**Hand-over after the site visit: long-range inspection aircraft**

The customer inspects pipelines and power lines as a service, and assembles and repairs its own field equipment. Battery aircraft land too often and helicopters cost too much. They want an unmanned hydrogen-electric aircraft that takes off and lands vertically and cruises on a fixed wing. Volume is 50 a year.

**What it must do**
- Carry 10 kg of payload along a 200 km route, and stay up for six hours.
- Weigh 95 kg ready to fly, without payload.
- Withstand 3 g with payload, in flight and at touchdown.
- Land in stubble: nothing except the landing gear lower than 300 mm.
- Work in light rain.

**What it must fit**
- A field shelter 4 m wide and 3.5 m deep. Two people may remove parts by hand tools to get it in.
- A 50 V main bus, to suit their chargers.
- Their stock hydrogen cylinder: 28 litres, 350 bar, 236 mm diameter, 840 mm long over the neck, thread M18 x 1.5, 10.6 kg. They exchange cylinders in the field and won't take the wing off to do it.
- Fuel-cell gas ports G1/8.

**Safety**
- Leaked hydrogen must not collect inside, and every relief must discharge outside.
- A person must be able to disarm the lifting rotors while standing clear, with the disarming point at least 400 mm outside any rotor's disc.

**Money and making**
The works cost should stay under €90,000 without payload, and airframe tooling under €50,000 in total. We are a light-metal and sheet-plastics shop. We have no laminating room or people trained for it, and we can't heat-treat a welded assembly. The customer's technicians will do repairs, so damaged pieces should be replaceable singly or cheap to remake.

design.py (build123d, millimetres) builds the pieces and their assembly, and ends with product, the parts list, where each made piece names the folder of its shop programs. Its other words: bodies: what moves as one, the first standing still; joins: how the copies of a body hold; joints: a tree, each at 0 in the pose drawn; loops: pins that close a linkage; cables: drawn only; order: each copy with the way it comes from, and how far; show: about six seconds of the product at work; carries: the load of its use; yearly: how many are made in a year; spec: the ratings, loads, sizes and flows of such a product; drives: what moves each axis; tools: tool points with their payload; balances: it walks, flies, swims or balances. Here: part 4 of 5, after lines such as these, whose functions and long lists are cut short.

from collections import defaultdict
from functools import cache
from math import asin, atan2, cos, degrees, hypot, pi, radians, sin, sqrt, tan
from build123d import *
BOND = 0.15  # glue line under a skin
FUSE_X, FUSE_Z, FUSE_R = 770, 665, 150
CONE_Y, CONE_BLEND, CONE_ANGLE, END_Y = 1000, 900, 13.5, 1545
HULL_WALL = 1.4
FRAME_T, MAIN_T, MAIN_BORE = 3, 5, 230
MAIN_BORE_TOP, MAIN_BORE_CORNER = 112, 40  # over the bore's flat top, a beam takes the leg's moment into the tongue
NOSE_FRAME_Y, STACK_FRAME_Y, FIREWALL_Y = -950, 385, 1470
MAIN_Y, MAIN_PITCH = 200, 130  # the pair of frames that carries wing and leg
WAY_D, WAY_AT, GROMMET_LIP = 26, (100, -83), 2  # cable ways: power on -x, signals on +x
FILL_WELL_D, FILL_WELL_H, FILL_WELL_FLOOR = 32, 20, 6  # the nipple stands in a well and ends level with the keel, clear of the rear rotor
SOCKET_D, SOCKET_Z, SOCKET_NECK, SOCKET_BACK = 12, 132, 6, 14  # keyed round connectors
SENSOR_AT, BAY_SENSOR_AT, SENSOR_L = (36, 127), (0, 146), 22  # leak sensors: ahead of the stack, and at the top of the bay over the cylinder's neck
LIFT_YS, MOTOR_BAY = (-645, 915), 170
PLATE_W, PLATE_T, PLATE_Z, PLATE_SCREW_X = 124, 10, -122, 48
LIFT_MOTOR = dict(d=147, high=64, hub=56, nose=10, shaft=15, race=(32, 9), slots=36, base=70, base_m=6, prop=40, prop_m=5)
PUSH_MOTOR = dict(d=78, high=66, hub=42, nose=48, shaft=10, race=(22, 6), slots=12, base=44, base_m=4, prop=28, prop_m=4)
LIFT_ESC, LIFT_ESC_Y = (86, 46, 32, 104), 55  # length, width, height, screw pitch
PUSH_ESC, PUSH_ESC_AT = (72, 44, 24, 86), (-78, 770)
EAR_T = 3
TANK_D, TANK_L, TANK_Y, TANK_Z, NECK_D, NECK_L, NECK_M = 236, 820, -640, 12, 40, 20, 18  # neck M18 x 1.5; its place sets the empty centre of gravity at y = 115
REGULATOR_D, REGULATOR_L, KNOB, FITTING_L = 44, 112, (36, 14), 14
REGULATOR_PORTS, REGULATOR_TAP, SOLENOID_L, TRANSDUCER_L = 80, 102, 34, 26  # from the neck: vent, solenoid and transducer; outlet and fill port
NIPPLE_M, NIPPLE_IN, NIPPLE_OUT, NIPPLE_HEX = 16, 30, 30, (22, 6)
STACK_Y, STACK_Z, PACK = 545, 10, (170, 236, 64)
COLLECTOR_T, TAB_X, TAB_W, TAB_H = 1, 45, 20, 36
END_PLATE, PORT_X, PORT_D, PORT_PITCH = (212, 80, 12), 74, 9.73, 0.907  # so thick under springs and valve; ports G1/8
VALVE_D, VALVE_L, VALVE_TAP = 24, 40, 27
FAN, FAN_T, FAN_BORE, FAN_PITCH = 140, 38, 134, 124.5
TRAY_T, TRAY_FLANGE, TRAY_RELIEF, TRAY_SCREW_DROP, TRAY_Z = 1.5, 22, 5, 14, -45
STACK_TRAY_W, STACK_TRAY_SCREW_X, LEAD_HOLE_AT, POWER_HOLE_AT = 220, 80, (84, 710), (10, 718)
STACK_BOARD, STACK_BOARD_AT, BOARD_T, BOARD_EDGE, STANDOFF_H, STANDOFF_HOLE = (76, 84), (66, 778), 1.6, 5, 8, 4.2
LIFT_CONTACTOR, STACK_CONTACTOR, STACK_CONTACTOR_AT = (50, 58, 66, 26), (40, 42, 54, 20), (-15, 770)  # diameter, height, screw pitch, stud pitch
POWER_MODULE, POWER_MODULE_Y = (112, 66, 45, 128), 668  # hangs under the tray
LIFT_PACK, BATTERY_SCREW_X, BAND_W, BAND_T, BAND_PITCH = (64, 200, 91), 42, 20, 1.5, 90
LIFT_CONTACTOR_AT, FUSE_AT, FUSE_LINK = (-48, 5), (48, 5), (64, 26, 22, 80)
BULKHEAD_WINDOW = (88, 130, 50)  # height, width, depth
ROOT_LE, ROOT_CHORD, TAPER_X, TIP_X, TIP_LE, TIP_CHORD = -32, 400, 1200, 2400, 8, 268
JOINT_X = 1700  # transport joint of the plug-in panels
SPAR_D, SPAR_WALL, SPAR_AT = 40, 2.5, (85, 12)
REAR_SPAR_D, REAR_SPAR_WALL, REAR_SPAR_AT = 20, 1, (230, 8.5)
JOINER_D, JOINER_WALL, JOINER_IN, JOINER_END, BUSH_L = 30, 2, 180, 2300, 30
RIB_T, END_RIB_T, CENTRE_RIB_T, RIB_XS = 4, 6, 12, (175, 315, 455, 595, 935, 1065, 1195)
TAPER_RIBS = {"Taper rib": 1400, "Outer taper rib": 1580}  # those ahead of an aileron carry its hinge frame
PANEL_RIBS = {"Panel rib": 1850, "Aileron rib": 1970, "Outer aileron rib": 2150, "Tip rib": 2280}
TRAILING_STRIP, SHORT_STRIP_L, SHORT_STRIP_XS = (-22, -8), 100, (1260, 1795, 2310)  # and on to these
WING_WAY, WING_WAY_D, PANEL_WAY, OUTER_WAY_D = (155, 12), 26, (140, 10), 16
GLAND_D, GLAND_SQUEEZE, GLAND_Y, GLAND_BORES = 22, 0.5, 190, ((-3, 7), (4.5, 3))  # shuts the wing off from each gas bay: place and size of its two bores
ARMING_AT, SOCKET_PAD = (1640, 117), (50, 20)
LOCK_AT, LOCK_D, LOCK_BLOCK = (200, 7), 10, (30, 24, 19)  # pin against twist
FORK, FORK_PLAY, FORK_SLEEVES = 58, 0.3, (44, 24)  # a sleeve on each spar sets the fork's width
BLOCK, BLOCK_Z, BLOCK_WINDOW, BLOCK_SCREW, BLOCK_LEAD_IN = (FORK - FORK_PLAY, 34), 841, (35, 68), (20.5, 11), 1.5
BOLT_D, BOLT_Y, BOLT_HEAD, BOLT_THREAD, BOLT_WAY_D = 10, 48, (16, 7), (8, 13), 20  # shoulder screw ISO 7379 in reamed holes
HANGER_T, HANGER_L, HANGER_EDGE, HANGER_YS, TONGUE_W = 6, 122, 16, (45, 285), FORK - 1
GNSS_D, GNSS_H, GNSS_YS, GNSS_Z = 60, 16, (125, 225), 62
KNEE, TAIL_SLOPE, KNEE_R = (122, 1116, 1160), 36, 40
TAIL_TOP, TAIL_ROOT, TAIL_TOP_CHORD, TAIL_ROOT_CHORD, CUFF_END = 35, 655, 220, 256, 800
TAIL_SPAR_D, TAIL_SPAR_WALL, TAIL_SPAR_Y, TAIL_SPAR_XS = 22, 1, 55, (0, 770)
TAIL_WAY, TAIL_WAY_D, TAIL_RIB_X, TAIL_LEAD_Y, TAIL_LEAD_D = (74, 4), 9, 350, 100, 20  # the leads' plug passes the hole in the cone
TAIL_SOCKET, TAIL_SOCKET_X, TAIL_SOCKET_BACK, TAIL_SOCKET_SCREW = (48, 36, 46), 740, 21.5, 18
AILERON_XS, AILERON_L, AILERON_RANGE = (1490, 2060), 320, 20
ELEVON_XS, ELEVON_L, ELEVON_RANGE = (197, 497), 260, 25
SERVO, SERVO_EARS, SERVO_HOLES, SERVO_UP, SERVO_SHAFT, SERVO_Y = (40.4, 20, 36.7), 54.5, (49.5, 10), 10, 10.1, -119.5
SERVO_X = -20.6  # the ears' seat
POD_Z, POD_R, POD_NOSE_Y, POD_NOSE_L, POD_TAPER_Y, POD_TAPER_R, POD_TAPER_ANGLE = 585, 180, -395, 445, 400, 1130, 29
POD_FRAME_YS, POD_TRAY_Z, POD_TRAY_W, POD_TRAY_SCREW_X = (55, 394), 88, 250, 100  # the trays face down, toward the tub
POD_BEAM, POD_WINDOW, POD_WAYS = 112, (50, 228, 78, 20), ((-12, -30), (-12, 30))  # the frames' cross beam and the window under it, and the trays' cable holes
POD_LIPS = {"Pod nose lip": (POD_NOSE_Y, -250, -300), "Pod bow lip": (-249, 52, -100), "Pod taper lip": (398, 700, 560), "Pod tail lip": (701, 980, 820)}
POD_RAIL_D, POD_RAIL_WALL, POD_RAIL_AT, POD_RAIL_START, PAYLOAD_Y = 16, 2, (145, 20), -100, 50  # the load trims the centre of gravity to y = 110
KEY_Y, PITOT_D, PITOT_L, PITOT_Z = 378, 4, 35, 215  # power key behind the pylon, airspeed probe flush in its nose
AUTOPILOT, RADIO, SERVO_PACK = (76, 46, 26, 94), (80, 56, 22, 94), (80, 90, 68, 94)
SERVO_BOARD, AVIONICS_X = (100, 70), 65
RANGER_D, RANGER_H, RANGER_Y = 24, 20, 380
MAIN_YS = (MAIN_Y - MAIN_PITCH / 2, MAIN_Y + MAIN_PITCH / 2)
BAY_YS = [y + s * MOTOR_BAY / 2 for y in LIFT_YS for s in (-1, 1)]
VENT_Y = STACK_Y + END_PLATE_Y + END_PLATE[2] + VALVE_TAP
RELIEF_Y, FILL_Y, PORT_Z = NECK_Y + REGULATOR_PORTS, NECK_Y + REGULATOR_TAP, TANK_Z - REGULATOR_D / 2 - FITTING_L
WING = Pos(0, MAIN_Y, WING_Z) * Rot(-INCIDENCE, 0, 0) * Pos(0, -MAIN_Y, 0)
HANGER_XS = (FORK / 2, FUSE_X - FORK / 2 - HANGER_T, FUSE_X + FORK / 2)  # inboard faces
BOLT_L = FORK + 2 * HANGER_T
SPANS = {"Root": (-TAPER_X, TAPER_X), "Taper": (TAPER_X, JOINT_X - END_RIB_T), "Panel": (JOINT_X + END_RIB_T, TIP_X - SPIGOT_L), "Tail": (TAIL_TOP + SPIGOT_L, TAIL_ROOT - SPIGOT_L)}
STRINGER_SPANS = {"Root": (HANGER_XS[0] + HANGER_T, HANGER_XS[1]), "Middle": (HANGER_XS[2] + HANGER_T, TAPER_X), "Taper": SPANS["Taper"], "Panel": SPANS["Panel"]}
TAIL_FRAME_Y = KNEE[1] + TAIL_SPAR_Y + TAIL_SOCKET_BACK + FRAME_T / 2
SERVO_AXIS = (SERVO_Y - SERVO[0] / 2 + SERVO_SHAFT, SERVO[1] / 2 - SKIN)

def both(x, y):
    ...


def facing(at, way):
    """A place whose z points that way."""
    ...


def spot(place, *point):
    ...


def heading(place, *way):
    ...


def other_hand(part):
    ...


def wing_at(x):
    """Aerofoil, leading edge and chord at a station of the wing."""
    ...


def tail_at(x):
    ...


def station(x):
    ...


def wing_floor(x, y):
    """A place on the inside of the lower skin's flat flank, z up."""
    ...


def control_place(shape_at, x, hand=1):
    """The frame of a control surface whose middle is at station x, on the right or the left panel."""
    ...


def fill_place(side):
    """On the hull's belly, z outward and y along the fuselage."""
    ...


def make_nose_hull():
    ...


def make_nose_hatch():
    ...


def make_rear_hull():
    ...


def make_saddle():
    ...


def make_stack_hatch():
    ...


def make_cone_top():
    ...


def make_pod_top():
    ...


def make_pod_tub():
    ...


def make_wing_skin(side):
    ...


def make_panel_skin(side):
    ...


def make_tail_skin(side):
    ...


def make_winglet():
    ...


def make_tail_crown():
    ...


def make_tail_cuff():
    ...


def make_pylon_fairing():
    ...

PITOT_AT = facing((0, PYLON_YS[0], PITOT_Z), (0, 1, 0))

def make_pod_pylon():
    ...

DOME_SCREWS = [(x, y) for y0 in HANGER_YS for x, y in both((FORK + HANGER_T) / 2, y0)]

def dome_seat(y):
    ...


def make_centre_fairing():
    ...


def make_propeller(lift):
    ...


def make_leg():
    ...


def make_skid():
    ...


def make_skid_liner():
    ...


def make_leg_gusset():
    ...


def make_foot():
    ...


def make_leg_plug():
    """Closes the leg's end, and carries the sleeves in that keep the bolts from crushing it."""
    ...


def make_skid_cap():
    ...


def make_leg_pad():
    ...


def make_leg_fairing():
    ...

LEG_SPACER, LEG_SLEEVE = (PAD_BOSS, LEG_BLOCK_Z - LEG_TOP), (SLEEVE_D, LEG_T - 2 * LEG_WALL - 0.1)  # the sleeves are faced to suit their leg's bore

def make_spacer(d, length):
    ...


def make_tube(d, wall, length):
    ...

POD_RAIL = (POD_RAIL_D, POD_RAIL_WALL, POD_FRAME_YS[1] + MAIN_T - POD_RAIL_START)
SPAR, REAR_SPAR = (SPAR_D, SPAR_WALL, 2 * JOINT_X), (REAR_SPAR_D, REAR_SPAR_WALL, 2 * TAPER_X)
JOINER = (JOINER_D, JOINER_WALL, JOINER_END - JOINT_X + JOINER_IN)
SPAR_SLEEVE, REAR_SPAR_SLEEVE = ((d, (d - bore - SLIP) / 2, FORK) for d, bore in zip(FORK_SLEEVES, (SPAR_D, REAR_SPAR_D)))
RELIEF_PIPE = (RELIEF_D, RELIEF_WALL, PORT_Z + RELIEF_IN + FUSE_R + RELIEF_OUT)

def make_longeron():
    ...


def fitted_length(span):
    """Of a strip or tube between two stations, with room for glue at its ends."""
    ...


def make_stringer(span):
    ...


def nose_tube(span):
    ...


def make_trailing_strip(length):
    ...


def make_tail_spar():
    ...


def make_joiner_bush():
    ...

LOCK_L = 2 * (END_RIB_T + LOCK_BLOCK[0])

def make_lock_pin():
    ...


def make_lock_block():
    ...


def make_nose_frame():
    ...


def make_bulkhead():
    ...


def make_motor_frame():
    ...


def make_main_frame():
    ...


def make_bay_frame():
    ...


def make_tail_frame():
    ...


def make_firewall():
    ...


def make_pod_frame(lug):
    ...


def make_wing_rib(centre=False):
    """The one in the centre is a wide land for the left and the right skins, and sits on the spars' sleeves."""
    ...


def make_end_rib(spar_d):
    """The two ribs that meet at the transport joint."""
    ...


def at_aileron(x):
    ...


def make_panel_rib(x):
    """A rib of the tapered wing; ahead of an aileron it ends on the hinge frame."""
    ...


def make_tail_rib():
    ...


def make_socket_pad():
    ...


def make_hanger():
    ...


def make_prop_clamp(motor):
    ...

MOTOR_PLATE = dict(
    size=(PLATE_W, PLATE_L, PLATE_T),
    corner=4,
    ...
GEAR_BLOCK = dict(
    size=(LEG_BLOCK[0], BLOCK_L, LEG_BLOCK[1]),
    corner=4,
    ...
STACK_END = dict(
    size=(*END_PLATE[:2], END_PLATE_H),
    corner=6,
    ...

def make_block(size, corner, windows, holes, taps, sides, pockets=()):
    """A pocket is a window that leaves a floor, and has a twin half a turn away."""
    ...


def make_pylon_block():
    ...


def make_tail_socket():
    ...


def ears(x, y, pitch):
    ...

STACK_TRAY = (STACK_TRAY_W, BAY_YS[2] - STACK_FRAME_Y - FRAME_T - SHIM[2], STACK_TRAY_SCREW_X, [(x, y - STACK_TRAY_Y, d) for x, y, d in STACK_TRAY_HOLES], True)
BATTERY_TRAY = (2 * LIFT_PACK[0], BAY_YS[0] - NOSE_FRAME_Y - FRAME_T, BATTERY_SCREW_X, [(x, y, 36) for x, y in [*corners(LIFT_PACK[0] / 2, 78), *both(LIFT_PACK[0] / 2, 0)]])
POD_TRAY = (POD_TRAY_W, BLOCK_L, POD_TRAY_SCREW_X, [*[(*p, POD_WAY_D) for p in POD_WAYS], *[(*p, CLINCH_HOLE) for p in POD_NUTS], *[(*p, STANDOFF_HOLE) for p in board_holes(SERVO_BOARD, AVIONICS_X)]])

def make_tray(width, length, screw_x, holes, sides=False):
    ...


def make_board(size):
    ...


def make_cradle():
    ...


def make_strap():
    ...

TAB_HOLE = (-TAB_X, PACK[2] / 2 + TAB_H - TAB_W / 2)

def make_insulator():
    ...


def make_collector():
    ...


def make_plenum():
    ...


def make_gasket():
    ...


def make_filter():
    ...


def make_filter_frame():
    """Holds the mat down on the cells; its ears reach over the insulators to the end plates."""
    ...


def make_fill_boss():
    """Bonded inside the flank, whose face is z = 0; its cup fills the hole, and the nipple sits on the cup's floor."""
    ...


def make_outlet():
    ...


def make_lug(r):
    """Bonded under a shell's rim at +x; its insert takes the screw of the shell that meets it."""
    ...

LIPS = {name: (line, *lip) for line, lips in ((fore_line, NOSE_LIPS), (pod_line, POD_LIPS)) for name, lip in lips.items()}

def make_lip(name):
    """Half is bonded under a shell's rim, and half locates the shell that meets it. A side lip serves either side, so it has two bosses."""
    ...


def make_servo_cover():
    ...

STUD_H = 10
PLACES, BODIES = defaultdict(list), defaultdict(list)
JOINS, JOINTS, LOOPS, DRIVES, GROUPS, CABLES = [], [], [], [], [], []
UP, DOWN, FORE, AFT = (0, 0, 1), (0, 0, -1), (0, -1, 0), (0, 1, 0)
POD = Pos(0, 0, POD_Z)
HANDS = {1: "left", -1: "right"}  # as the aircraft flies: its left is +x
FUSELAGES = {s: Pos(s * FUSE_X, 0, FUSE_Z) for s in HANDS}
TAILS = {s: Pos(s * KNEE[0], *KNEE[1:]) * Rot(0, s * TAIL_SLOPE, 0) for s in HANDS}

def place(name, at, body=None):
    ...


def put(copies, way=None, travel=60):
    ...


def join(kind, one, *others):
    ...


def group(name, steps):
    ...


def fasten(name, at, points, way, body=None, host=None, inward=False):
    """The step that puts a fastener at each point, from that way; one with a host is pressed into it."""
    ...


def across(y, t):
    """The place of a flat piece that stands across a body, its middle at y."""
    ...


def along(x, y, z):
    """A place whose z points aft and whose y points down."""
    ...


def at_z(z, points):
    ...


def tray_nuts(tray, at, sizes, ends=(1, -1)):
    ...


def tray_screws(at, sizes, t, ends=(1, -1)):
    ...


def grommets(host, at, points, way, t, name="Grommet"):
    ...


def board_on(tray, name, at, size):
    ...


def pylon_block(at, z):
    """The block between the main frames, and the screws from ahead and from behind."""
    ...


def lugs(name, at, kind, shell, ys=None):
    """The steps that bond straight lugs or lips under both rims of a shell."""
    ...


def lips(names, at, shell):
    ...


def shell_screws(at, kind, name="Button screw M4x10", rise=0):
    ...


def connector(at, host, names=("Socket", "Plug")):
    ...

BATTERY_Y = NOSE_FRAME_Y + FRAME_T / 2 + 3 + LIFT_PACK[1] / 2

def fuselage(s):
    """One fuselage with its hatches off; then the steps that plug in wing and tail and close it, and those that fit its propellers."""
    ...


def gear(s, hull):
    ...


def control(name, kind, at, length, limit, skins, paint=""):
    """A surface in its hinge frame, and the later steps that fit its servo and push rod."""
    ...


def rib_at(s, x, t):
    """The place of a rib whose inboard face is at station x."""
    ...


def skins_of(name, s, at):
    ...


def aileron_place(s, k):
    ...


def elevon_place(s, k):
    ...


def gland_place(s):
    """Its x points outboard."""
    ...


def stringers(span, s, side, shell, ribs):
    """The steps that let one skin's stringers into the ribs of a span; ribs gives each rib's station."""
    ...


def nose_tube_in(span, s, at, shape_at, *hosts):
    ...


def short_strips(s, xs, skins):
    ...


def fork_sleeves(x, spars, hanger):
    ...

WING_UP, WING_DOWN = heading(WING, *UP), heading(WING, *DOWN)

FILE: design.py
def centre_wing():
    spars = [place("Main spar", WING * station(-JOINT_X) * Pos(SPAR_AT)), place("Rear spar", WING * station(-TAPER_X) * Pos(REAR_SPAR_AT))]
    sleeves, skins = fork_sleeves(0, spars, []), {s: skins_of("wing", s, WING) for s in HANDS}
    all_skins = [shell for pair in skins.values() for shell in pair]
    middle = join("glue", place("Centre rib", WING * station(-CENTRE_RIB_T / 2)), *sleeves, *all_skins)
    steps = [put(middle), put(sleeves, (1, 0, 0), FORK), put(spars, (1, 0, 0), 2 * JOINT_X)]
    nose_ribs, floors, roofs, fitting = [middle], [], [], []
    for s, side in HANDS.items():
        out, (lower, upper), ribs = (s, 0, 0), skins[s], {}
        rows = [("Hanger", x, HANGER_T) for x in HANGER_XS] + [("Wing rib", x, RIB_T) for x in RIB_XS] + [(name, x, RIB_T) for name, x in TAPER_RIBS.items()]
        for name, x, t in sorted(rows, key=lambda row: row[1]):
            rib = join("glue", place(name, WING * rib_at(s, x, t)), *spars[: 2 if x < TAPER_X else 1], lower, upper)
            steps.append(put(rib, out, JOINT_X))
            if x == HANGER_XS[1]:
                steps.append(put(fork_sleeves(s * FUSE_X, spars, [rib]), out, JOINT_X))
            if name == "Hanger":
                steps.append(grommets(rib, WING, [(s * (x + t / 2), *WING_WAY)], out, t))
            else:
                ribs[rib] = x
        nose_ribs += [rib for rib, x in ribs.items() if x < TAPER_X]
        taper_ribs = [rib for rib, x in ribs.items() if x > TAPER_X]
        rib = join("glue", place("Joint rib", WING * rib_at(s, JOINT_X - END_RIB_T, END_RIB_T)), spars[0], lower, upper)
        block = join("glue", place("Lock block", WING * rib_at(s, JOINT_X - END_RIB_T - LOCK_BLOCK[0], LOCK_BLOCK[0]) * Pos(LOCK_AT)), rib)
        socket = join("glue", place("Panel socket", WING * Plane((s * (JOINT_X - END_RIB_T), *WING_WAY), x_dir=(0, s, 0), z_dir=out).location), rib)
        steps += [put(rib, out), put([block, socket], (-s, 0, 0), 30), nose_tube_in("Taper", s, WING, wing_at, lower, upper, *taper_ribs)]
        steps += [put(join("glue", place("Joiner bush", WING * facing((s * (x - BUSH_L), *SPAR_AT), out)), spars[0]), out, JOINER_IN + 20) for x in (JOINT_X - JOINER_IN + BUSH_L + 5, JOINT_X)]
        hinged, linkage = control(f"{side} inner aileron", "Aileron", aileron_place(s, 0), AILERON_L, AILERON_RANGE, (lower, upper, *taper_ribs))
        seat = WING * wing_floor(s * ARMING_AT[0], ARMING_AT[1]) * Pos(0, 0, BOND / 2)
        pad = join("glue", place("Socket pad", seat), lower)
        arming = connector(seat * Pos(0, 0, RIB_T) * Rot(180, 0, 0), pad, ("Socket", "Arming plug"))
        gland = join("snap", place("Gland", gland_place(s)), lower)
        spans = [span for span in STRINGER_SPANS if span != "Panel"]
        floors += [*(step for span in spans for step in stringers(span, s, -1, lower, ribs)), put(lower, WING_DOWN, 100), put(gland, WING_DOWN, 10), put(pad, WING_UP), arming[0]]
        roofs += [short_strips(s, SHORT_STRIP_XS[:1], skins[s]), put(hinged, heading(aileron_place(s, 0), *UP)), *(step for span in spans for step in stringers(span, s, 1, upper, ribs)), put(upper, WING_UP)]
        fitting += [*linkage, arming[1]]
    steps += [nose_tube_in("Root", 1, WING, wing_at, *all_skins, *nose_ribs), *floors]
    steps += [put(join("glue", place("Trailing strip", WING * control_place(wing_at, 0)), *all_skins), WING_UP, 15), *roofs]
    fairing = place("Centre fairing", WING)
    receivers = [join("glue", place("Satellite receiver", WING * Pos(0, y, GNSS_Z)), fairing) for y in GNSS_YS]
    fitting += [put(group("fairing", [put(fairing), put(receivers, WING_DOWN, 80)]), WING_UP), fasten("Screw M3x16", WING, [(x, y, dome_seat(y)) for x, y in DOME_SCREWS], UP) | {"travel": 80}]
    return group("centre wing", steps + fitting)


def panel(s):
    side, out, (lower, upper) = HANDS[s], (s, 0, 0), skins_of("panel", s, WING)
    joiner = place("Joiner", WING * facing((s * (JOINT_X - JOINER_IN), *SPAR_AT), out))
    root = join("glue", place("Root rib", WING * rib_at(s, JOINT_X, END_RIB_T)), joiner, lower, upper)
    ribs = {join("glue", place(name, WING * rib_at(s, x, RIB_T)), joiner, lower, upper): x for name, x in PANEL_RIBS.items()}
    block = join("glue", place("Lock block", WING * rib_at(s, JOINT_X + END_RIB_T, LOCK_BLOCK[0]) * Pos(LOCK_AT)), root)
    pin = join("glue", place("Lock pin", WING * Plane((s * (JOINT_X - LOCK_L / 2), *LOCK_AT), x_dir=(0, s, 0), z_dir=out).location), block)
    plug = join("glue", place("Panel plug", WING * Plane((s * (JOINT_X + END_RIB_T), *WING_WAY), x_dir=(0, -s, 0), z_dir=(-s, 0, 0)).location), root)
    hosts = (lower, upper, *(rib for rib, x in ribs.items() if at_aileron(x)))
    hinged, linkage = control(f"{side} outer aileron", "Aileron", aileron_place(s, 1), AILERON_L, AILERON_RANGE, hosts, " outer")
    winglet = join("glue", place(f"Winglet {side}", WING * Pos(s * TIP_X, 0, 0)), lower, upper)
    steps = [put(joiner), put(root, out, JOINER[2]), put([block, plug], out), put(pin, (-s, 0, 0), LOCK_L), *(put(rib, out, JOINER[2]) for rib in ribs)]
    steps += [nose_tube_in("Panel", s, WING, wing_at, lower, upper, *ribs), *stringers("Panel", s, -1, lower, ribs), put(lower, WING_DOWN), short_strips(s, SHORT_STRIP_XS[1:], (lower, upper))]
    steps += [put(winglet, WING_UP), put(hinged, heading(aileron_place(s, 1), *UP)), *stringers("Panel", s, 1, upper, ribs), put(upper, WING_UP), *linkage]
    lock = (s * (JOINT_X - END_RIB_T - LOCK_BLOCK[0] / 2), LOCK_AT[0], LOCK_AT[1] - LOCK_BLOCK[2] / 2)
    return [put(group(f"{side} panel", steps), out, JOINER_IN + 20), fasten("Screw M4x16", WING, [lock], DOWN)]


def tail():
    crown = place("Tail crown", Pos(0, *KNEE[1:]))
    steps = [put(crown)]
    for s, side in HANDS.items():
        at = TAILS[s]
        down, outer, (lower, upper) = heading(at, s, 0, 0), heading(at, *UP), skins_of("tail", s, at)
        spar = join("glue", place("Tail spar", at * Plane((s * TAIL_SPAR_XS[0], TAIL_SPAR_Y, 0), x_dir=AFT, z_dir=(s, 0, 0)).location), crown)
        rib, cuff = join("glue", place("Tail rib", at * station(s * TAIL_RIB_X - RIB_T / 2)), spar), join("glue", place(f"Tail cuff {side}", at), spar)
        for shell in (lower, upper):
            join("glue", shell, crown, rib, cuff)
        controls = [control(f"{side} {name} ruddervator", "Ruddervator", elevon_place(s, k), ELEVON_L, ELEVON_RANGE, (lower, upper)) for k, name in enumerate(("upper", "lower"))]
        steps += [put(spar, down, 100), put(rib, down, TAIL_ROOT), put(cuff, down, 200), nose_tube_in("Tail", s, at, tail_at, lower, upper, rib), put(lower, -outer), *(put(hinged, outer) for hinged, _ in controls), put(upper, outer), *controls[0][1], *controls[1][1]]
    return group("tail", steps)


POD_DECKS = [POD * Pos(0, MAIN_Y + k * MAIN_PITCH, POD_TRAY_Z) * Rot(0, 180, 0) for k in (0, 1)]


def pod_tray(deck, units, ends, board):
    tray, points = place("Pod tray", deck), [p for x in units.values() for p in ears(x, 0, AUTOPILOT[3])]
    steps = [put(tray), *tray_nuts(tray, deck, POD_TRAY, ends), fasten("Clinch nut M4", deck, at_z(-TRAY_T, points), DOWN, host=tray)]
    steps.append(grommets(tray, deck, at_z(-TRAY_T / 2, POD_WAYS), UP, TRAY_T, "Pod grommet"))
    steps += board_on(tray, "Servo board", deck * Pos(AVIONICS_X, 0), SERVO_BOARD) if board else []
    steps += [put([place(name, deck * Pos(x, 0)) for name, x in units.items()], heading(deck, *UP)), fasten("Screw M4x10", deck, at_z(EAR_T, points), UP)]
    return put(group(tray, steps), DOWN, POD_R)


def pod():
    """The open pod, and the steps that close it once it hangs and the wing's leads are plugged in."""
    mains = [place("Pod main frame", POD * across(y, MAIN_T)) for y in MAIN_YS]
    frames = [place("Pod frame", POD * across(y, FRAME_T)) for y in POD_FRAME_YS]
    rails = [join("glue", place("Payload rail", POD * along(x, POD_RAIL_START, z)), *mains, *frames) for x, z in both(*POD_RAIL_AT)]
    block, ahead, behind = pylon_block(POD, POD_Z)
    front, rear = POD_DECKS
    steps = [put(mains[0]), put(block, AFT), ahead, put(mains[1], AFT), behind, put(rails, FORE, POD_RAIL[2])]
    steps += [pod_tray(front, {"Autopilot": -AVIONICS_X}, (1, -1), True), *tray_screws(front, POD_TRAY, MAIN_T, (-1,))]
    steps += [pod_tray(rear, {"Radio": -AVIONICS_X, "Avionics pack": AVIONICS_X}, (1,), False), *tray_screws(front, POD_TRAY, MAIN_T + TRAY_T, (1,))]
    steps += [put(frames[0], FORE, POD_RAIL[2]), put(frames[1], AFT), *tray_screws(rear, POD_TRAY, FRAME_T, (1,))]
    top, tub = join("glue", place("Pod top", POD), *mains, *frames), place("Pod tub", POD)
    keel_up = POD * Rot(0, 180, 0)
    bonding = lugs("Pod lug", keel_up, "pod tub", top) + lips(POD_LIPS, keel_up, top)
    ranger = join("glue", place("Height sensor", POD * Pos(0, RANGER_Y, -POD_R - 1)), tub)
    pylon = join("glue", place("Pod pylon", POD), top)
    probed = group(pylon, [put(pylon), put(join("glue", place("Airspeed probe", POD * PITOT_AT), pylon), FORE)])
    keyed = group(top, [put(top), *connector(POD * Pos(0, KEY_Y, POD_R - HULL_WALL - 0.3), top, ("Key socket", "Power key"))])
    steps += [put(keyed, UP, 300), *bonding, put(probed, UP, 150)]
    return group("pod", steps), [put(group("tub", [put(tub), put(ranger, UP)]), DOWN), *shell_screws(keel_up, "pod tub")]


def wing_bolts(x):
    """The bolts go in from outboard; each nut seats on its bolt's shoulder, so the fork is not drawn in."""
    at, s = Pos(x, MAIN_Y, BLOCK_Z), -1 if x < 0 else 1
    ends = {k: [(k * s * BOLT_L / 2, y, 0) for y in (BOLT_Y, -BOLT_Y)] for k in (1, -1)}
    return [fasten("Wing bolt", at, ends[1], (s, 0, 0)) | {"travel": 2 * FORK}, fasten("Flange nut", at, ends[-1], (-s, 0, 0)) | {"travel": 30}]


def aircraft():
    groups, closings, propellers, hulls = zip(*(fuselage(s) for s in HANDS))
    steps = [put(groups[0]), put(tail(), heading(TAILS[1], -1, 0, 0), 200), put(groups[1], heading(TAILS[-1], -1, 0, 0), 200)]
    steps += [fasten("Screw M5x35", TAILS[s], [(s * TAIL_SOCKET_X, TAIL_SPAR_Y + TAIL_SOCKET_BACK - TAIL_SOCKET[1], 0)], FORE) | {"travel": 260} for s in HANDS]
    wing, (open_pod, tub) = centre_wing(), pod()
    steps += [put(wing, UP, 150), *wing_bolts(FUSE_X), *wing_bolts(-FUSE_X), put(open_pod, DOWN, 150), *wing_bolts(0), *tub, *closings[0], *closings[1]]
    for s, hull in zip(HANDS, hulls):
        steps += panel(s) + gear(s, hull)
    return GROUPS + steps + propellers[0] + propellers[1]


ORDER = aircraft()

# Supplies and what hangs on them, all:
#   bus, each side, 40 to 50.4 V: two 6S packs in series, 190 A in hover and 390 A for 10 s, by fuse and lift contactor to two 200 A
#     controllers, 25 mm2 leads; three phase leads of 16 mm2 to each lift motor, whose Hall sensor shares their sleeve
#   fuel cell, each side: the stack, 72 V open and 47 V at 51 A, by its contactor to the power module, 6 mm2 leads. The module takes
#     80 V, gives 50 V at most, and joins the bus at the rear lift controller by 10 mm2 leads: the stack helps in hover and charges the
#     packs in cruise, and the packs cover climb and gusts. Its load port feeds the 80 A pusher controller; three phase leads to the pusher
#   12 V, each side: a 10 A converter in the pusher controller, on the bus, feeds the stack board: the fan (4 A) by a fuse of 5 A, and
#     three valves and the stack contactor's coil by one of 2 A. The board reads transducer, thermistor and two leak sensors, and
#     links the three controllers and the power module to the autopilot by CAN
#   12 V, pod: the 3S avionics pack, 18 A peak, feeds the servo board through the power key: eight fused servo lines of 2 A, autopilot
#     and radio, and through the trunks the logic and sensors of the stack boards (0.2 A each), never a fan or a coil. Each line of a trunk
#     has a return of its own. Receivers and height sensor hang on the autopilot
#   stop: each lift contactor's coil runs from its own packs, by a tap fused at 2 A, through both arming plugs, on doubled contacts and
#     past no board. Pulling either plug opens both lift contactors; their auxiliary contacts drop the stack contactors and shut the gas
# Grey leads and the avionics pack's red one hold all their cores in one sheath, blue and clear ones are hoses,
# and the plug at each lead's end is left undrawn

POWER_D, PHASE_D, TIE_D, CRUISE_D, HOSE_D, TRUNK_D, LEAD_D = 10.3, 8.5, 6.5, 5, 6, 7, 3
LIFT_ESC_YS = (LIFT_YS[0] - LIFT_ESC_Y, LIFT_YS[1] + LIFT_ESC_Y)
BOARD_TOP = STANDOFF_H - TRAY_T + BOARD_T
STACK_PLUGS = {
    "purge valve": (-23, -36), "cylinder valve": (-14, -36), "supply valve": (-5, -36), "fan": (15, -35), "converter": (16, -23),
    "pressure": (33, -17), "leak": (33, -7), "bay leak": (33, 3), "heat": (33, 13), "module": (33, 23),
    "front lift": (21, 36), "tail": (0, 36), "rear lift": (-21, 36), "trunk": (0, 27), "cruise coil": (-33, -14), "arming": (-33, -24),
}
SERVO_PLUGS = {"pack": (38, 0), "autopilot": (-43, 0), 1: (20, -28), -1: (-16, -28), **{(s, k): (2 + s * (9 + 18 * k), 28) for s in HANDS for k in (0, 1)}}


def cable(d, finish, *points, at=Pos()):
    """A lead along straight runs between the points, bent round each corner at over three diameters."""
    points = [spot(at, *p) for p in points]
    ways = [(b - a).normalized() for a, b in zip(points, points[1:])]
    through = [(points[0], ways[0])]
    for corner, before, after in zip(points[1:], ways, ways[1:]):
        reach = max(3.1 * d * tan(radians(before.get_angle(after) / 2)), d)
        through += [(corner - before * reach, before), (corner + after * reach, after)]
    through.append((points[-1], ways[-1]))
    CABLES.append({"d": d, "finish": finish, "through": [["airframe", [round(v, 2) for v in p], [round(v, 4) for v in way]] for p, way in through]})


def lift_wiring(at):
    red, black, grey = "red rubber", "black rubber", "grey plastic"
    top, wall, (way_x, way_z), apart = TRAY_Z + LIFT_PACK[2] + 12, BAY_YS[0] + FRAME_T / 2, WAY_AT, 3.8
    over, fuse, stud = BULKHEAD_WINDOW[0] + 3, wall + FUSE_LINK[2], wall + LIFT_CONTACTOR[1] + STUD_H
    (front, rear), end, side = LIFT_ESC_YS, -LIFT_ESC[0] / 2, PLATE_Z + PLATE_T + 18
    stud_in, stud_out = (LIFT_CONTACTOR_AT[0] + k * LIFT_CONTACTOR[3] / 2 for k in (1, -1))
    level = LIFT_CONTACTOR_AT[1]
    for finish, *points in (
        (black, (-42, BATTERY_Y, top), (-42, BATTERY_Y, over), (42, BATTERY_Y, over), (42, BATTERY_Y, top)),
        (red, (22, BATTERY_Y, top), (22, BATTERY_Y, over), (FUSE_AT[0], fuse + 40, over), (FUSE_AT[0], fuse + 40, level + 20), (FUSE_AT[0], fuse, level + 20)),
        (red, (FUSE_AT[0], fuse, level - 20), (FUSE_AT[0], stud - 5, level - 20), (stud_in + 7, stud - 5, level)),
        (red, (stud_out - 7, stud - 5, level), (-way_x - 4, stud - 5, level), (-way_x - 4, front + 8, side + 10), (end, front + 8, side)),
        (red, (stud_out, stud - 4, level - 7), (-way_x + 12, stud - 4, way_z + apart), (-way_x - apart, BAY_YS[1] - 30, way_z + apart), (-way_x - apart, rear + 8, way_z + apart), (end, rear + 8, side)),
        (black, (-22, BATTERY_Y, top), (-22, BATTERY_Y, over), (-40, front + 10, over), (-way_x - 12, front - 4, 40), (-way_x - 8, front - 8, side + 15), (end, front - 8, side)),
        (black, (-30, front + LIFT_ESC[1] / 2, side), (-30, front + 60, side), (apart - way_x, front + 60, way_z - apart), (apart - way_x, rear - 8, way_z - apart), (end, rear - 8, side)),
    ):
        cable(POWER_D, finish, *points, at=at)
    for y, k in zip(LIFT_YS, (-1, 1)):
        for x in (-9, 0, 9):
            cable(PHASE_D, black, (x, y + k * (LIFT_ESC_Y - LIFT_ESC[1] / 2), side), (x, y, side), (x, y, PLATE_Z), at=at)
    coil, socket = LIFT_CONTACTOR_AT[0] + LIFT_CONTACTOR[0] / 2, STACK_FRAME_Y + FRAME_T / 2 + SOCKET_BACK
    cable(LEAD_D, grey, (FUSE_AT[0] - FUSE_LINK[1] / 2, wall + 12, level), (coil, wall + 12, level), at=at)  # the fused tap
    cable(LEAD_D, grey, (coil, wall + 22, level), (-8, wall + 22, level), (-8, front, PLATE_Z + PLATE_T + LIFT_ESC[2]), at=at)  # the coil's return
    loop = [(coil, wall + 34, level), (2, wall + 34, level), (2, wall + 34, -50), (way_x - 5, front + 40, way_z - 1), (way_x - 5, STACK_FRAME_Y - 30, way_z - 1), (way_x - 5, STACK_FRAME_Y - 30, 20)]
    cable(LEAD_D, grey, *loop, (20, socket + 30, 108), (4, socket + 30, SOCKET_Z), (4, socket, SOCKET_Z), at=at)  # to the arming plugs


def cruise_wiring(at):
    red, black = "red rubber", "black rubber"
    tab_y, tab_z, over = PACK[1] / 2 - 4, STACK_Z + TAB_HOLE[1] + 24, 120
    (x, y), (u, v), studs, lid = PUSH_ESC_AT, STACK_CONTACTOR_AT, TRAY_Z + STACK_CONTACTOR[1] + STUD_H, TRAY_Z + PUSH_ESC[2]
    (hole_x, hole_y), module, stud = POWER_HOLE_AT, POWER_MODULE_Y + POWER_MODULE[1] / 2, STACK_CONTACTOR[3] / 2

    def to_module(k, z):
        return [(hole_x + k * (CRUISE_D + 0.2), *p) for p in ((hole_y, z), (hole_y, TRAY_Z - 22), (module, TRAY_Z - 22))]

    cable(CRUISE_D, red, (TAB_X, STACK_Y + tab_y, tab_z), (TAB_X, STACK_Y + tab_y, over), (u - stud, v, over), (u - stud, v, studs), at=at)
    cable(CRUISE_D, red, (u + stud, v, studs), (u + stud, v, studs + 45), *to_module(0.5, studs + 45), at=at)
    cable(CRUISE_D, black, (-TAB_X, STACK_Y - tab_y, tab_z), (-TAB_X, STACK_Y - tab_y, over), (-TAB_X, STACK_Y + tab_y - 30, over), *to_module(1.5, 80), at=at)
    for k, finish, dy in ((-0.5, red, 0), (-1.5, black, -16)):
        cable(CRUISE_D, finish, (x, y + dy, lid), (x, y + dy, studs + 28 + dy / 2), *to_module(k, studs + 28 + dy / 2), at=at)
    for dx, finish in ((-34, red), (-24, black)):
        cable(TIE_D, finish, (dx, module, TRAY_Z - 27), (dx, module + 60, TRAY_Z - 27), (dx, BAY_YS[2] - 20, -88), (dx, LIFT_ESC_YS[1] - LIFT_ESC[1] / 2, PLATE_Z + PLATE_T + 18), at=at)
    for k in (-6, 0, 6):
        cable(CRUISE_D, black, (x + k, y + PUSH_ESC[0] / 2, lid - 7), (x + k, BAY_YS[2] + 30, lid - 7), (k, TAIL_FRAME_Y - 60, lid - 7), (k, FIREWALL_Y - 60, 0), (k, FIREWALL_Y + FRAME_T / 2, 0), at=at)


def gas_lines(s):
    at, inlet, fitting = FUSELAGES[s], 2 * STACK_Y - VENT_Y, VALVE_D / 2 + FITTING_L
    cable(HOSE_D, "blue plastic", (0, FILL_Y, 2 * TANK_Z - PORT_Z), (0, FILL_Y, 72), (PORT_X, inlet, 72), (PORT_X, inlet, STACK_Z + fitting), at=at)
    cable(HOSE_D, "blue plastic", (-PORT_X, VENT_Y, STACK_Z - fitting), (-PORT_X, VENT_Y, -sqrt(FUSE_R**2 - PORT_X**2) - 4), at=at)
    nipple = [spot(fill_place(s), 0, 0, -FILL_WELL_H - NIPPLE_IN - back) for back in (25, 0)]
    cable(HOSE_D, "stainless steel", (0, FILL_Y, PORT_Z), (0, FILL_Y, PORT_Z - 18), *nipple, at=at)  # filling line, 6 x 1.5 tube


def stack_wiring(at):
    def lead(name, z, *points, d=LEAD_D):
        x, y, _ = Vector(STACK_BOARD_AT) + STACK_PLUGS[name]
        cable(d, "grey plastic", *points, (x, y, z), (x, y, TRAY_Z + BOARD_TOP), at=at)

    def floor_run(dx, dz, z):
        x, (u, v) = WAY_AT[0] + dx, LEAD_HOLE_AT
        return (x, v - 60, WAY_AT[1] + dz), (u + dx, v + dz, WAY_AT[1] + dz), (u + dx, v + dz, z)

    (way_x, way_z), (u, v), valve_y = WAY_AT, LEAD_HOLE_AT, VENT_Y - STACK_Y + VALVE_L - VALVE_TAP
    fan_z, esc_x, esc_z, wall = TRAY_Z - FAN_T / 2, LIFT_ESC[0] / 2, PLATE_Z + PLATE_T + 22, BAY_YS[0] + FRAME_T / 2
    (front, rear), transducer, solenoid = LIFT_ESC_YS, REGULATOR_D / 2 + TRANSDUCER_L, -REGULATOR_D / 2 - SOLENOID_L
    sensor, bay_sensor = STACK_FRAME_Y - FRAME_T / 2 - SENSOR_L, MAIN_YS[1] - MAIN_T / 2 - SENSOR_L
    lead("fan", -18, (FAN / 2, STACK_Y + 50, fan_z), (u, STACK_Y + 50, fan_z), (u, v - 6, fan_z), (u, v - 6, -18), d=4)
    lead("supply valve", STACK_Z, (PORT_X + VALVE_D / 2, STACK_Y - valve_y + 5, STACK_Z), (110, STACK_Y - valve_y + 5, STACK_Z), (110, v + 10, STACK_Z))
    lead("purge valve", STACK_Z, (-PORT_X, STACK_Y + valve_y, STACK_Z), (-PORT_X, STACK_Y + valve_y + 12, STACK_Z), (20, STACK_Y + valve_y + 12, STACK_Z))
    lead("cylinder valve", 70, (solenoid, RELIEF_Y, TANK_Z), (solenoid - 14, RELIEF_Y, TANK_Z), (solenoid - 14, RELIEF_Y, 70), (solenoid - 14, STACK_Y - 80, 70), (20, STACK_Y + 90, 70))
    lead("heat", STACK_Z + 10, (PACK[0] / 2, STACK_Y + 60, STACK_Z + 10), (112, STACK_Y + 60, STACK_Z + 10), (112, v + 40, STACK_Z + 10))
    lead("pressure", 82, (transducer, RELIEF_Y, TANK_Z), (66, RELIEF_Y, TANK_Z), (66, RELIEF_Y, 82))
    lead("leak", 94, (SENSOR_AT[0], sensor, SENSOR_AT[1]), (SENSOR_AT[0], sensor - 16, SENSOR_AT[1]), (20, sensor - 16, 94), (20, v, 94))
    lead("bay leak", 100, (0, bay_sensor, BAY_SENSOR_AT[1]), (0, bay_sensor - 16, BAY_SENSOR_AT[1]), (-14, bay_sensor - 16, 100), (-14, v - 40, 100))
    contact = (LIFT_CONTACTOR_AT[0] + LIFT_CONTACTOR[0] / 2, wall + 46, LIFT_CONTACTOR_AT[1])
    lead("arming", -2, contact, (10, *contact[1:]), (10, contact[1], -60), (way_x + 4, contact[1], way_z - 2), *floor_run(4, -2, -2))
    lead("front lift", 6, (esc_x, front, esc_z), (way_x, front, way_z + 6), *floor_run(0, 6, 6))
    lead("rear lift", -15, (20, rear - LIFT_ESC[1] / 2, esc_z), (20, rear - 45, esc_z), (40, BAY_YS[2] + 30, -15))
    lead("module", 14, (POWER_MODULE[0] / 2, v - 12, TRAY_Z - 22), (u - 6, v - 12, TRAY_Z - 22), (u - 6, v + 1, TRAY_Z - 8), (u - 6, v + 1, 14))
    lead("cruise coil", -15, (STACK_CONTACTOR_AT[0] + STACK_CONTACTOR[0] / 2, STACK_CONTACTOR_AT[1], -15))
    lead("converter", 42, (PUSH_ESC_AT[0], PUSH_ESC_AT[1] + 16, TRAY_Z + PUSH_ESC[2]), (PUSH_ESC_AT[0], PUSH_ESC_AT[1] + 16, 42), (0, PUSH_ESC_AT[1] + 30, 42), d=4)
    lead("trunk", 105, (-1, STACK_FRAME_Y + FRAME_T / 2 + SOCKET_BACK, SOCKET_Z), (-1, v, SOCKET_Z), d=TRUNK_D)
    lead("tail", 60, (0, CONE_Y - FRAME_T / 2 - SOCKET_BACK, SOCKET_Z), (0, CONE_Y - 50, SOCKET_Z), (30, BAY_YS[2] + 30, 60), d=5)


def on_servo_board(name, z):
    """The last two points of a lead that comes up to a plug of the servo board from a depth z under its tray."""
    x, y = SERVO_PLUGS[name]
    return [spot(POD_DECKS[0], AVIONICS_X + x, y, height) for height in (z, BOARD_TOP)]


def through_tray(deck, way, x, y, z):
    """Down from over a pod tray, through one of its holes, to so far under it."""
    return [spot(POD_DECKS[deck], POD_WAYS[way][0] + x, POD_WAYS[way][1] + y, height) for height in (-40, z)]


def in_way(x, dy, dz):
    """A point in the wing's cable way, so far off its middle."""
    return spot(WING, x, WING_WAY[0] + dy, WING_WAY[1] + dz)


def on_arming_socket(s, k):
    """From the back of an arming socket into the wing's cable way."""
    back = WING * wing_floor(s * ARMING_AT[0], ARMING_AT[1] + 2 * k) * Pos(0, 0, RIB_T)
    return [spot(back, 0, 0, SOCKET_BACK), spot(back, 0, 0, SOCKET_BACK + 13), in_way(s * (ARMING_AT[0] - 35), -4, 2 * k)]

def wing_wiring(s):
    grey, at, (y, z) = "grey plastic", FUSELAGES[s], WING_WAY
    servo_end, plug = (SERVO_X - 20, SERVO_Y - SERVO[0] / 2, SERVO_AXIS[1]), 2 * SOCKET_NECK + SOCKET_BACK - FRAME_T / 2

    def climb(bore):
        """From the trunk's plug, up through the pylon block and one bore of the gland."""
        x = s * bore[0]
        run = [(x * 0.7, STACK_FRAME_Y - plug, SOCKET_Z), (x, STACK_FRAME_Y - 55, SOCKET_Z), (x, MAIN_YS[1] + 30, MAIN_BORE_TOP - 10)]
        return [*(spot(at, *p) for p in run), *(spot(gland_place(s), bore[0], 0, height) for height in (-105, 26))]

    to_pod = [in_way(s * (FUSE_X - 30), -2, -5), in_way(s * 11, -2, -5), (s * 11, MAIN_Y - 20, BLOCK_Z + 16), (s * 11, MAIN_Y - 20, POD_Z + 165)]
    cable(TRUNK_D, grey, *climb(GLAND_BORES[0]), *to_pod, *through_tray(0, 0, -s * 5, -4, 58 + 5 * s), *on_servo_board(s, 58 + 5 * s))
    cable(LEAD_D, grey, *climb(GLAND_BORES[1]), in_way(s * (FUSE_X + 26), -4, -2), *on_arming_socket(s, -1)[::-1])
    inner, outer = (spot(control_place(wing_at, x, s), *servo_end) for x in AILERON_XS)
    starts = [spot(WING, *inner), in_way(inner.X, 4, -2), in_way(s * TAPER_X, 4, -2), in_way(s * (TAPER_X - 60), 7, 2)]
    for k, start in enumerate((starts, [in_way(s * (JOINT_X - END_RIB_T - SOCKET_BACK), 0, 0), in_way(s * (JOINT_X - 60), 0, 0), in_way(s * (JOINT_X - 100), 2, 4)])):
        last, x = start[-1], s * (13 - 4 * k)
        cable(LEAD_D, grey, *start, (x, last.Y, last.Z), (x, MAIN_Y + 8 * k, BLOCK_Z + 22), (x, MAIN_Y + 8 * k, POD_Z + 170), *through_tray(0, 1, -s * (5 - 3 * k), -2 - 3 * k, 42), *on_servo_board((s, k), 42))
    cable(LEAD_D, grey, outer, (outer.X, *PANEL_WAY), (s * (JOINT_X + 120), *PANEL_WAY), (s * (JOINT_X + 60), y, z), (s * (JOINT_X + END_RIB_T + SOCKET_BACK), y, z), at=WING)
    for k in (0, 1):
        start, (way_y, way_z), side = spot(TAILS[s].inverse() * elevon_place(s, k), *servo_end), TAIL_WAY, 4 * k - 2
        run = [start, (start.X, way_y + 2, way_z - 8 * k), (s * (TAIL_ROOT - 70), way_y + 2, way_z - 8 * k), (s * (TAIL_ROOT - 20), TAIL_LEAD_Y, side), (s * (CUFF_END - 20), TAIL_LEAD_Y, side)]
        inside = [(s * 42 + side, KNEE[1] + TAIL_LEAD_Y, 62 + side), (s * 42 + side, TAIL_FRAME_Y - 50, 62 + side), (side, CONE_Y + 60, SOCKET_Z), (side, CONE_Y + plug, SOCKET_Z)]
        cable(LEAD_D, grey, *(spot(TAILS[s], *p) for p in run), *(spot(at, *p) for p in inside))


def pod_wiring():
    grey, (front, rear), lid = "grey plastic", POD_DECKS, AUTOPILOT[2]
    on_autopilot = lambda x, y, z: [spot(front, x - AVIONICS_X, y, height) for height in (z, lid)]
    for s, y in zip(HANDS, GNSS_YS):
        run = [(0, y, GNSS_Z), (0, y, GNSS_Z - 11), (s * 17, WING_WAY[0], GNSS_Z - 11), (s * 17, WING_WAY[0], 26), (s * 19, MAIN_Y - 10, 18), (s * 19, MAIN_Y - 10, -8), (s * 4, MAIN_Y - 10, -22)]
        cable(LEAD_D, grey, *(spot(WING, *p) for p in run), (s * 4, MAIN_Y - 10, POD_Z + 165), *through_tray(0, 0, -s * 7, 5, 50), *on_autopilot(s * 8, -24, 50))
    cable(LEAD_D, grey, spot(POD, 0, RANGER_Y, RANGER_H - 1 - POD_R), spot(POD, 0, RANGER_Y, -8), *on_autopilot(8, 8, POD_TRAY_Z + 8))
    cable(PITOT_D, "clear", spot(POD * PITOT_AT, 0, 0, PITOT_L), spot(POD, 0, MAIN_YS[0] + 12, PITOT_Z), spot(POD, 0, MAIN_YS[0] + 12, 165), *through_tray(0, 0, 0, 5, 60), *on_autopilot(0, -10, 60))
    cable(4, grey, spot(rear, -AVIONICS_X, -20, RADIO[2]), spot(rear, -AVIONICS_X, -20, 45), *on_autopilot(0, 24, 45))
    cable(5, grey, spot(front, AUTOPILOT[1] / 2 - AVIONICS_X, 20, 20), spot(front, 0, 20, 28), *on_servo_board("autopilot", 28))
    key = POD_R - HULL_WALL - 0.3 - SOCKET_BACK
    cable(5, "red rubber", spot(rear, AVIONICS_X - SERVO_PACK[1] / 2, POD_WAYS[1][1], 40), *through_tray(1, 1, 0, 0, 40)[::-1], spot(POD, 3, KEY_Y, key - 14), spot(POD, 3, KEY_Y, key))
    cable(5, "red rubber", spot(POD, -3, KEY_Y, key), spot(POD, -3, KEY_Y, POD_TRAY_Z + 40), *through_tray(0, 1, 0, 4, 58), *on_servo_board("pack", 58))


for hand, at in FUSELAGES.items():
    lift_wiring(at)
    cruise_wiring(at)
    gas_lines(hand)
    stack_wiring(at)
    wing_wiring(hand)
cable(LEAD_D, "grey plastic", *on_arming_socket(1, 1), *on_arming_socket(-1, 1)[::-1])
pod_wiring()


if __name__ == "__main__":
    assembly = Compound(children=[
        *[at * piece for piece in [make_nose_hull()] for at in PLACES["Nose hull"]],  # Nose hull
        *[at * piece for piece in [make_nose_hatch()] for at in PLACES["Nose hatch"]],  # Nose hatch
        *[at * piece for piece in [make_rear_hull()] for at in PLACES["Rear hull"]],  # Rear hull
        *[at * piece for piece in [make_saddle()] for at in PLACES["Saddle"]],  # Saddle
        *[at * piece for piece in [make_stack_hatch()] for at in PLACES["Stack hatch"]],  # Stack hatch
        *[at * piece for piece in [make_pod_top()] for at in PLACES["Pod top"]],  # Pod top
        *[at * piece for piece in [make_pod_tub()] for at in PLACES["Pod tub"]],  # Pod tub
        *[at * piece for piece in [make_cone_top()] for at in PLACES["Cone top left"]],  # Cone top left
        *[at * piece for piece in [other_hand(make_cone_top())] for at in PLACES["Cone top right"]],  # Cone top right
        *[at * piece for piece in [make_wing_skin(1)] for at in PLACES["Upper wing skin left"]],  # Upper wing skin left
        *[at * piece for piece in [other_hand(make_wing_skin(1))] for at in PLACES["Upper wing skin right"]],  # Upper wing skin right
        *[at * piece for piece in [make_wing_skin(-1)] for at in PLACES["Lower wing skin left"]],  # Lower wing skin left
        *[at * piece for piece in [other_hand(make_wing_skin(-1))] for at in PLACES["Lower wing skin right"]],  # Lower wing skin right
        *[at * piece for piece in [make_panel_skin(1)] for at in PLACES["Upper panel skin left"]],  # Upper panel skin left
        *[at * piece for piece in [other_hand(make_panel_skin(1))] for at in PLACES["Upper panel skin right"]],  # Upper panel skin right
        *[at * piece for piece in [make_panel_skin(-1)] for at in PLACES["Lower panel skin left"]],  # Lower panel skin left
        *[at * piece for piece in [other_hand(make_panel_skin(-1))] for at in PLACES["Lower panel skin right"]],  # Lower panel skin right
        *[at * piece for piece in [make_tail_skin(1)] for at in PLACES["Upper tail skin left"]],  # Upper tail skin left
        *[at * piece for piece in [other_hand(make_tail_skin(1))] for at in PLACES["Upper tail skin right"]],  # Upper tail skin right
        *[at * piece for piece in [make_tail_skin(-1)] for at in PLACES["Lower tail skin left"]],  # Lower tail skin left
        *[at * piece for piece in [other_hand(make_tail_skin(-1))] for at in PLACES["Lower tail skin right"]],  # Lower tail skin right
        *[at * piece for piece in [make_winglet()] for at in PLACES["Winglet left"]],  # Winglet left
        *[at * piece for piece in [other_hand(make_winglet())] for at in PLACES["Winglet right"]],  # Winglet right
        *[at * piece for piece in [make_tail_cuff()] for at in PLACES["Tail cuff left"]],  # Tail cuff left
        *[at * piece for piece in [other_hand(make_tail_cuff())] for at in PLACES["Tail cuff right"]],  # Tail cuff right
        *[at * piece for piece in [make_pylon_fairing()] for at in PLACES["Pylon fairing"]],  # Pylon fairing
        *[at * piece for piece in [make_pod_pylon()] for at in PLACES["Pod pylon"]],  # Pod pylon
        *[at * piece for piece in [make_propeller(True)] for at in PLACES["Lift propeller CCW"]],  # Lift propeller CCW
        *[at * piece for piece in [other_hand(make_propeller(True))] for at in PLACES["Lift propeller CW"]],  # Lift propeller CW
        *[at * piece for piece in [make_propeller(False)] for at in PLACES["Pusher propeller CCW"]],  # Pusher propeller CCW
        *[at * piece for piece in [other_hand(make_propeller(False))] for at in PLACES["Pusher propeller CW"]],  # Pusher propeller CW
        *[at * piece for piece in [make_prop_clamp(LIFT_MOTOR)] for at in PLACES["Lift clamp plate"]],  # Lift clamp plate
        *[at * piece for piece in [make_prop_clamp(PUSH_MOTOR)] for at in PLACES["Pusher clamp plate"]],  # Pusher clamp plate
        *[at * piece for piece in [make_tail_crown()] for at in PLACES["Tail crown"]],  # Tail crown
        *[at * piece for piece in [make_centre_fairing()] for at in PLACES["Centre fairing"]],  # Centre fairing
        *[at * piece for piece in [make_leg()] for at in PLACES["Leg"]],  # Leg
        *[at * piece for piece in [make_skid()] for at in PLACES["Skid"]],  # Skid
        *[at * piece for piece in [make_skid_liner()] for at in PLACES["Skid liner"]],  # Skid liner
        *[at * piece for piece in [make_leg_gusset()] for at in PLACES["Leg gusset"]],  # Leg gusset
        *[at * piece for piece in [make_foot()] for at in PLACES["Foot"]],  # Foot
        *[at * piece for piece in [make_leg_plug()] for at in PLACES["Leg plug"]],  # Leg plug
        *[at * piece for piece in [make_skid_cap()] for at in PLACES["Skid cap"]],  # Skid cap
        *[at * piece for piece in [make_leg_pad()] for at in PLACES["Leg pad"]],  # Leg pad
        *[at * piece for piece in [make_leg_fairing()] for at in PLACES["Leg fairing"]],  # Leg fairing
        *[at * piece for piece in [make_insulator()] for at in PLACES["Insulator"]],  # Insulator
        *[at * piece for piece in [make_tail_spar()] for at in PLACES["Tail spar"]],  # Tail spar
        *[at * piece for piece in [make_joiner_bush()] for at in PLACES["Joiner bush"]],  # Joiner bush
        *[at * piece for piece in [make_lock_pin()] for at in PLACES["Lock pin"]],  # Lock pin
        *[at * piece for piece in [make_lock_block()] for at in PLACES["Lock block"]],  # Lock block
        *[at * piece for piece in [make_nose_frame()] for at in PLACES["Nose frame"]],  # Nose frame
        *[at * piece for piece in [make_bulkhead()] for at in PLACES["Bulkhead"]],  # Bulkhead
        *[at * piece for piece in [make_motor_frame()] for at in PLACES["Motor frame"]],  # Motor frame
        *[at * piece for piece in [make_main_frame()] for at in PLACES["Main frame"]],  # Main frame
        *[at * piece for piece in [make_bay_frame()] for at in PLACES["Bay frame"]],  # Bay frame
        *[at * piece for piece in [make_tail_frame()] for at in PLACES["Tail frame"]],  # Tail frame
        *[at * piece for piece in [make_firewall()] for at in PLACES["Firewall"]],  # Firewall
        *[at * piece for piece in [make_wing_rib()] for at in PLACES["Wing rib"]],  # Wing rib
        *[at * piece for piece in [make_wing_rib(True)] for at in PLACES["Centre rib"]],  # Centre rib
        *[at * piece for piece in [make_tail_rib()] for at in PLACES["Tail rib"]],  # Tail rib
        *[at * piece for piece in [make_socket_pad()] for at in PLACES["Socket pad"]],  # Socket pad
        *[at * piece for piece in [make_hanger()] for at in PLACES["Hanger"]],  # Hanger
        *[at * piece for piece in [make_tail_socket()] for at in PLACES["Tail socket"]],  # Tail socket
        *[at * piece for piece in [make_cradle()] for at in PLACES["Cradle"]],  # Cradle
        *[at * piece for piece in [make_strap()] for at in PLACES["Strap"]],  # Strap
        *[at * piece for piece in [make_collector()] for at in PLACES["Collector"]],  # Collector
        *[at * piece for piece in [make_plenum()] for at in PLACES["Plenum"]],  # Plenum
        *[at * piece for piece in [make_servo_cover()] for at in PLACES["Servo cover"]],  # Servo cover
        *[at * piece for piece in [make_servo_cover()] for at in PLACES["Servo cover outer"]],  # Servo cover outer
        *[at * piece for piece in [make_spacer(*LEG_SPACER)] for at in PLACES["Leg spacer"]],  # Leg spacer
        *[at * piece for piece in [make_spacer(*LEG_SLEEVE)] for at in PLACES["Leg sleeve"]],  # Leg sleeve
        *[at * piece for piece in [make_longeron()] for at in PLACES["Longeron"]],  # Longeron
        *[at * piece for piece in [make_tube(*POD_RAIL)] for at in PLACES["Payload rail"]],  # Payload rail
        *[at * piece for piece in [make_tube(*SPAR)] for at in PLACES["Main spar"]],  # Main spar
        *[at * piece for piece in [make_tube(*REAR_SPAR)] for at in PLACES["Rear spar"]],  # Rear spar
        *[at * piece for piece in [make_tube(*SPAR_SLEEVE)] for at in PLACES["Spar sleeve"]],  # Spar sleeve
        *[at * piece for piece in [make_tube(*REAR_SPAR_SLEEVE)] for at in PLACES["Rear spar sleeve"]],  # Rear spar sleeve
        *[at * piece for piece in [make_tube(*JOINER)] for at in PLACES["Joiner"]],  # Joiner
        *[at * piece for piece in [make_pod_frame(True)] for at in PLACES["Pod main frame"]],  # Pod main frame
        *[at * piece for piece in [make_pod_frame(False)] for at in PLACES["Pod frame"]],  # Pod frame
        *[at * piece for piece in [make_end_rib(SPAR_D)] for at in PLACES["Joint rib"]],  # Joint rib
        *[at * piece for piece in [make_end_rib(JOINER_D)] for at in PLACES["Root rib"]],  # Root rib
        *[at * piece for piece in [make_panel_rib(TAPER_RIBS["Taper rib"])] for at in PLACES["Taper rib"]],  # Taper rib
        *[at * piece for piece in [make_panel_rib(TAPER_RIBS["Outer taper rib"])] for at in PLACES["Outer taper rib"]],  # Outer taper rib
        *[at * piece for piece in [make_panel_rib(PANEL_RIBS["Panel rib"])] for at in PLACES["Panel rib"]],  # Panel rib
        *[at * piece for piece in [make_panel_rib(PANEL_RIBS["Aileron rib"])] for at in PLACES["Aileron rib"]],  # Aileron rib
        *[at * piece for piece in [make_panel_rib(PANEL_RIBS["Outer aileron rib"])] for at in PLACES["Outer aileron rib"]],  # Outer aileron rib
        *[at * piece for piece in [make_panel_rib(PANEL_RIBS["Tip rib"])] for at in PLACES["Tip rib"]],  # Tip rib
        *[at * piece for piece in [make_stringer("Root")] for at in PLACES["Root stringer"]],  # Root stringer
        *[at * piece for piece in [make_stringer("Middle")] for at in PLACES["Middle stringer"]],  # Middle stringer
        *[at * piece for piece in [make_stringer("Taper")] for at in PLACES["Taper stringer"]],  # Taper stringer
        *[at * piece for piece in [make_stringer("Panel")] for at in PLACES["Panel stringer"]],  # Panel stringer
        *[at * piece for piece in [make_tube(*nose_tube("Root"))] for at in PLACES["Root nose tube"]],  # Root nose tube
        *[at * piece for piece in [make_tube(*nose_tube("Taper"))] for at in PLACES["Taper nose tube"]],  # Taper nose tube
        *[at * piece for piece in [make_tube(*nose_tube("Panel"))] for at in PLACES["Panel nose tube"]],  # Panel nose tube
        *[at * piece for piece in [make_tube(*nose_tube("Tail"))] for at in PLACES["Tail nose tube"]],  # Tail nose tube
        *[at * piece for piece in [make_trailing_strip(fitted_length(SPANS["Root"]))] for at in PLACES["Trailing strip"]],  # Trailing strip
        *[at * piece for piece in [make_trailing_strip(SHORT_STRIP_L)] for at in PLACES["Short trailing strip"]],  # Short trailing strip
        *[at * piece for piece in [make_block(**MOTOR_PLATE)] for at in PLACES["Motor plate"]],  # Motor plate
        *[at * piece for piece in [make_pylon_block()] for at in PLACES["Pylon block"]],  # Pylon block
        *[at * piece for piece in [make_block(**GEAR_BLOCK)] for at in PLACES["Leg block"]],  # Leg block
        *[at * piece for piece in [make_block(**STACK_END)] for at in PLACES["End plate"]],  # End plate
        *[at * piece for piece in [make_tray(*STACK_TRAY)] for at in PLACES["Stack tray"]],  # Stack tray
        *[at * piece for piece in [make_tray(*BATTERY_TRAY)] for at in PLACES["Battery tray"]],  # Battery tray
        *[at * piece for piece in [make_tray(*POD_TRAY)] for at in PLACES["Pod tray"]],  # Pod tray
        *[at * piece for piece in [make_board(STACK_BOARD)] for at in PLACES["Stack board"]],  # Stack board
        *[at * piece for piece in [make_board(SERVO_BOARD)] for at in PLACES["Servo board"]],  # Servo board
        *[at * piece for piece in [make_gasket()] for at in PLACES["Plenum gasket"]],  # Plenum gasket
        *[at * piece for piece in [make_outlet()] for at in PLACES["Air outlet"]],  # Air outlet
        *[at * piece for piece in [make_filter()] for at in PLACES["Air filter"]],  # Air filter
        *[at * piece for piece in [make_filter_frame()] for at in PLACES["Filter frame"]],  # Filter frame
        *[at * piece for piece in [make_fill_boss()] for at in PLACES["Fill boss"]],  # Fill boss
        *[at * piece for piece in [make_tube(*RELIEF_PIPE)] for at in PLACES["Relief pipe"]],  # Relief pipe
        *[at * piece for piece in [make_lug(FUSE_R)] for at in PLACES["Hatch lug"]],  # Hatch lug
        *[at * piece for piece in [make_lug(POD_R)] for at in PLACES["Pod lug"]],  # Pod lug
        *[at * piece for piece in [make_lip("Nose lip")] for at in PLACES["Nose lip"]],  # Nose lip
        *[at * piece for piece in [make_lip("Bow lip")] for at in PLACES["Bow lip"]],  # Bow lip
        *[at * piece for piece in [make_lip("Bay lip")] for at in PLACES["Bay lip"]],  # Bay lip
        *[at * piece for piece in [make_lip("Hatch lip")] for at in PLACES["Hatch lip"]],  # Hatch lip
        *[at * piece for piece in [make_lip("Pod nose lip")] for at in PLACES["Pod nose lip"]],  # Pod nose lip
        *[at * piece for piece in [make_lip("Pod bow lip")] for at in PLACES["Pod bow lip"]],  # Pod bow lip
        *[at * piece for piece in [make_lip("Pod taper lip")] for at in PLACES["Pod taper lip"]],  # Pod taper lip
        *[at * piece for piece in [make_lip("Pod tail lip")] for at in PLACES["Pod tail lip"]],  # Pod tail lip
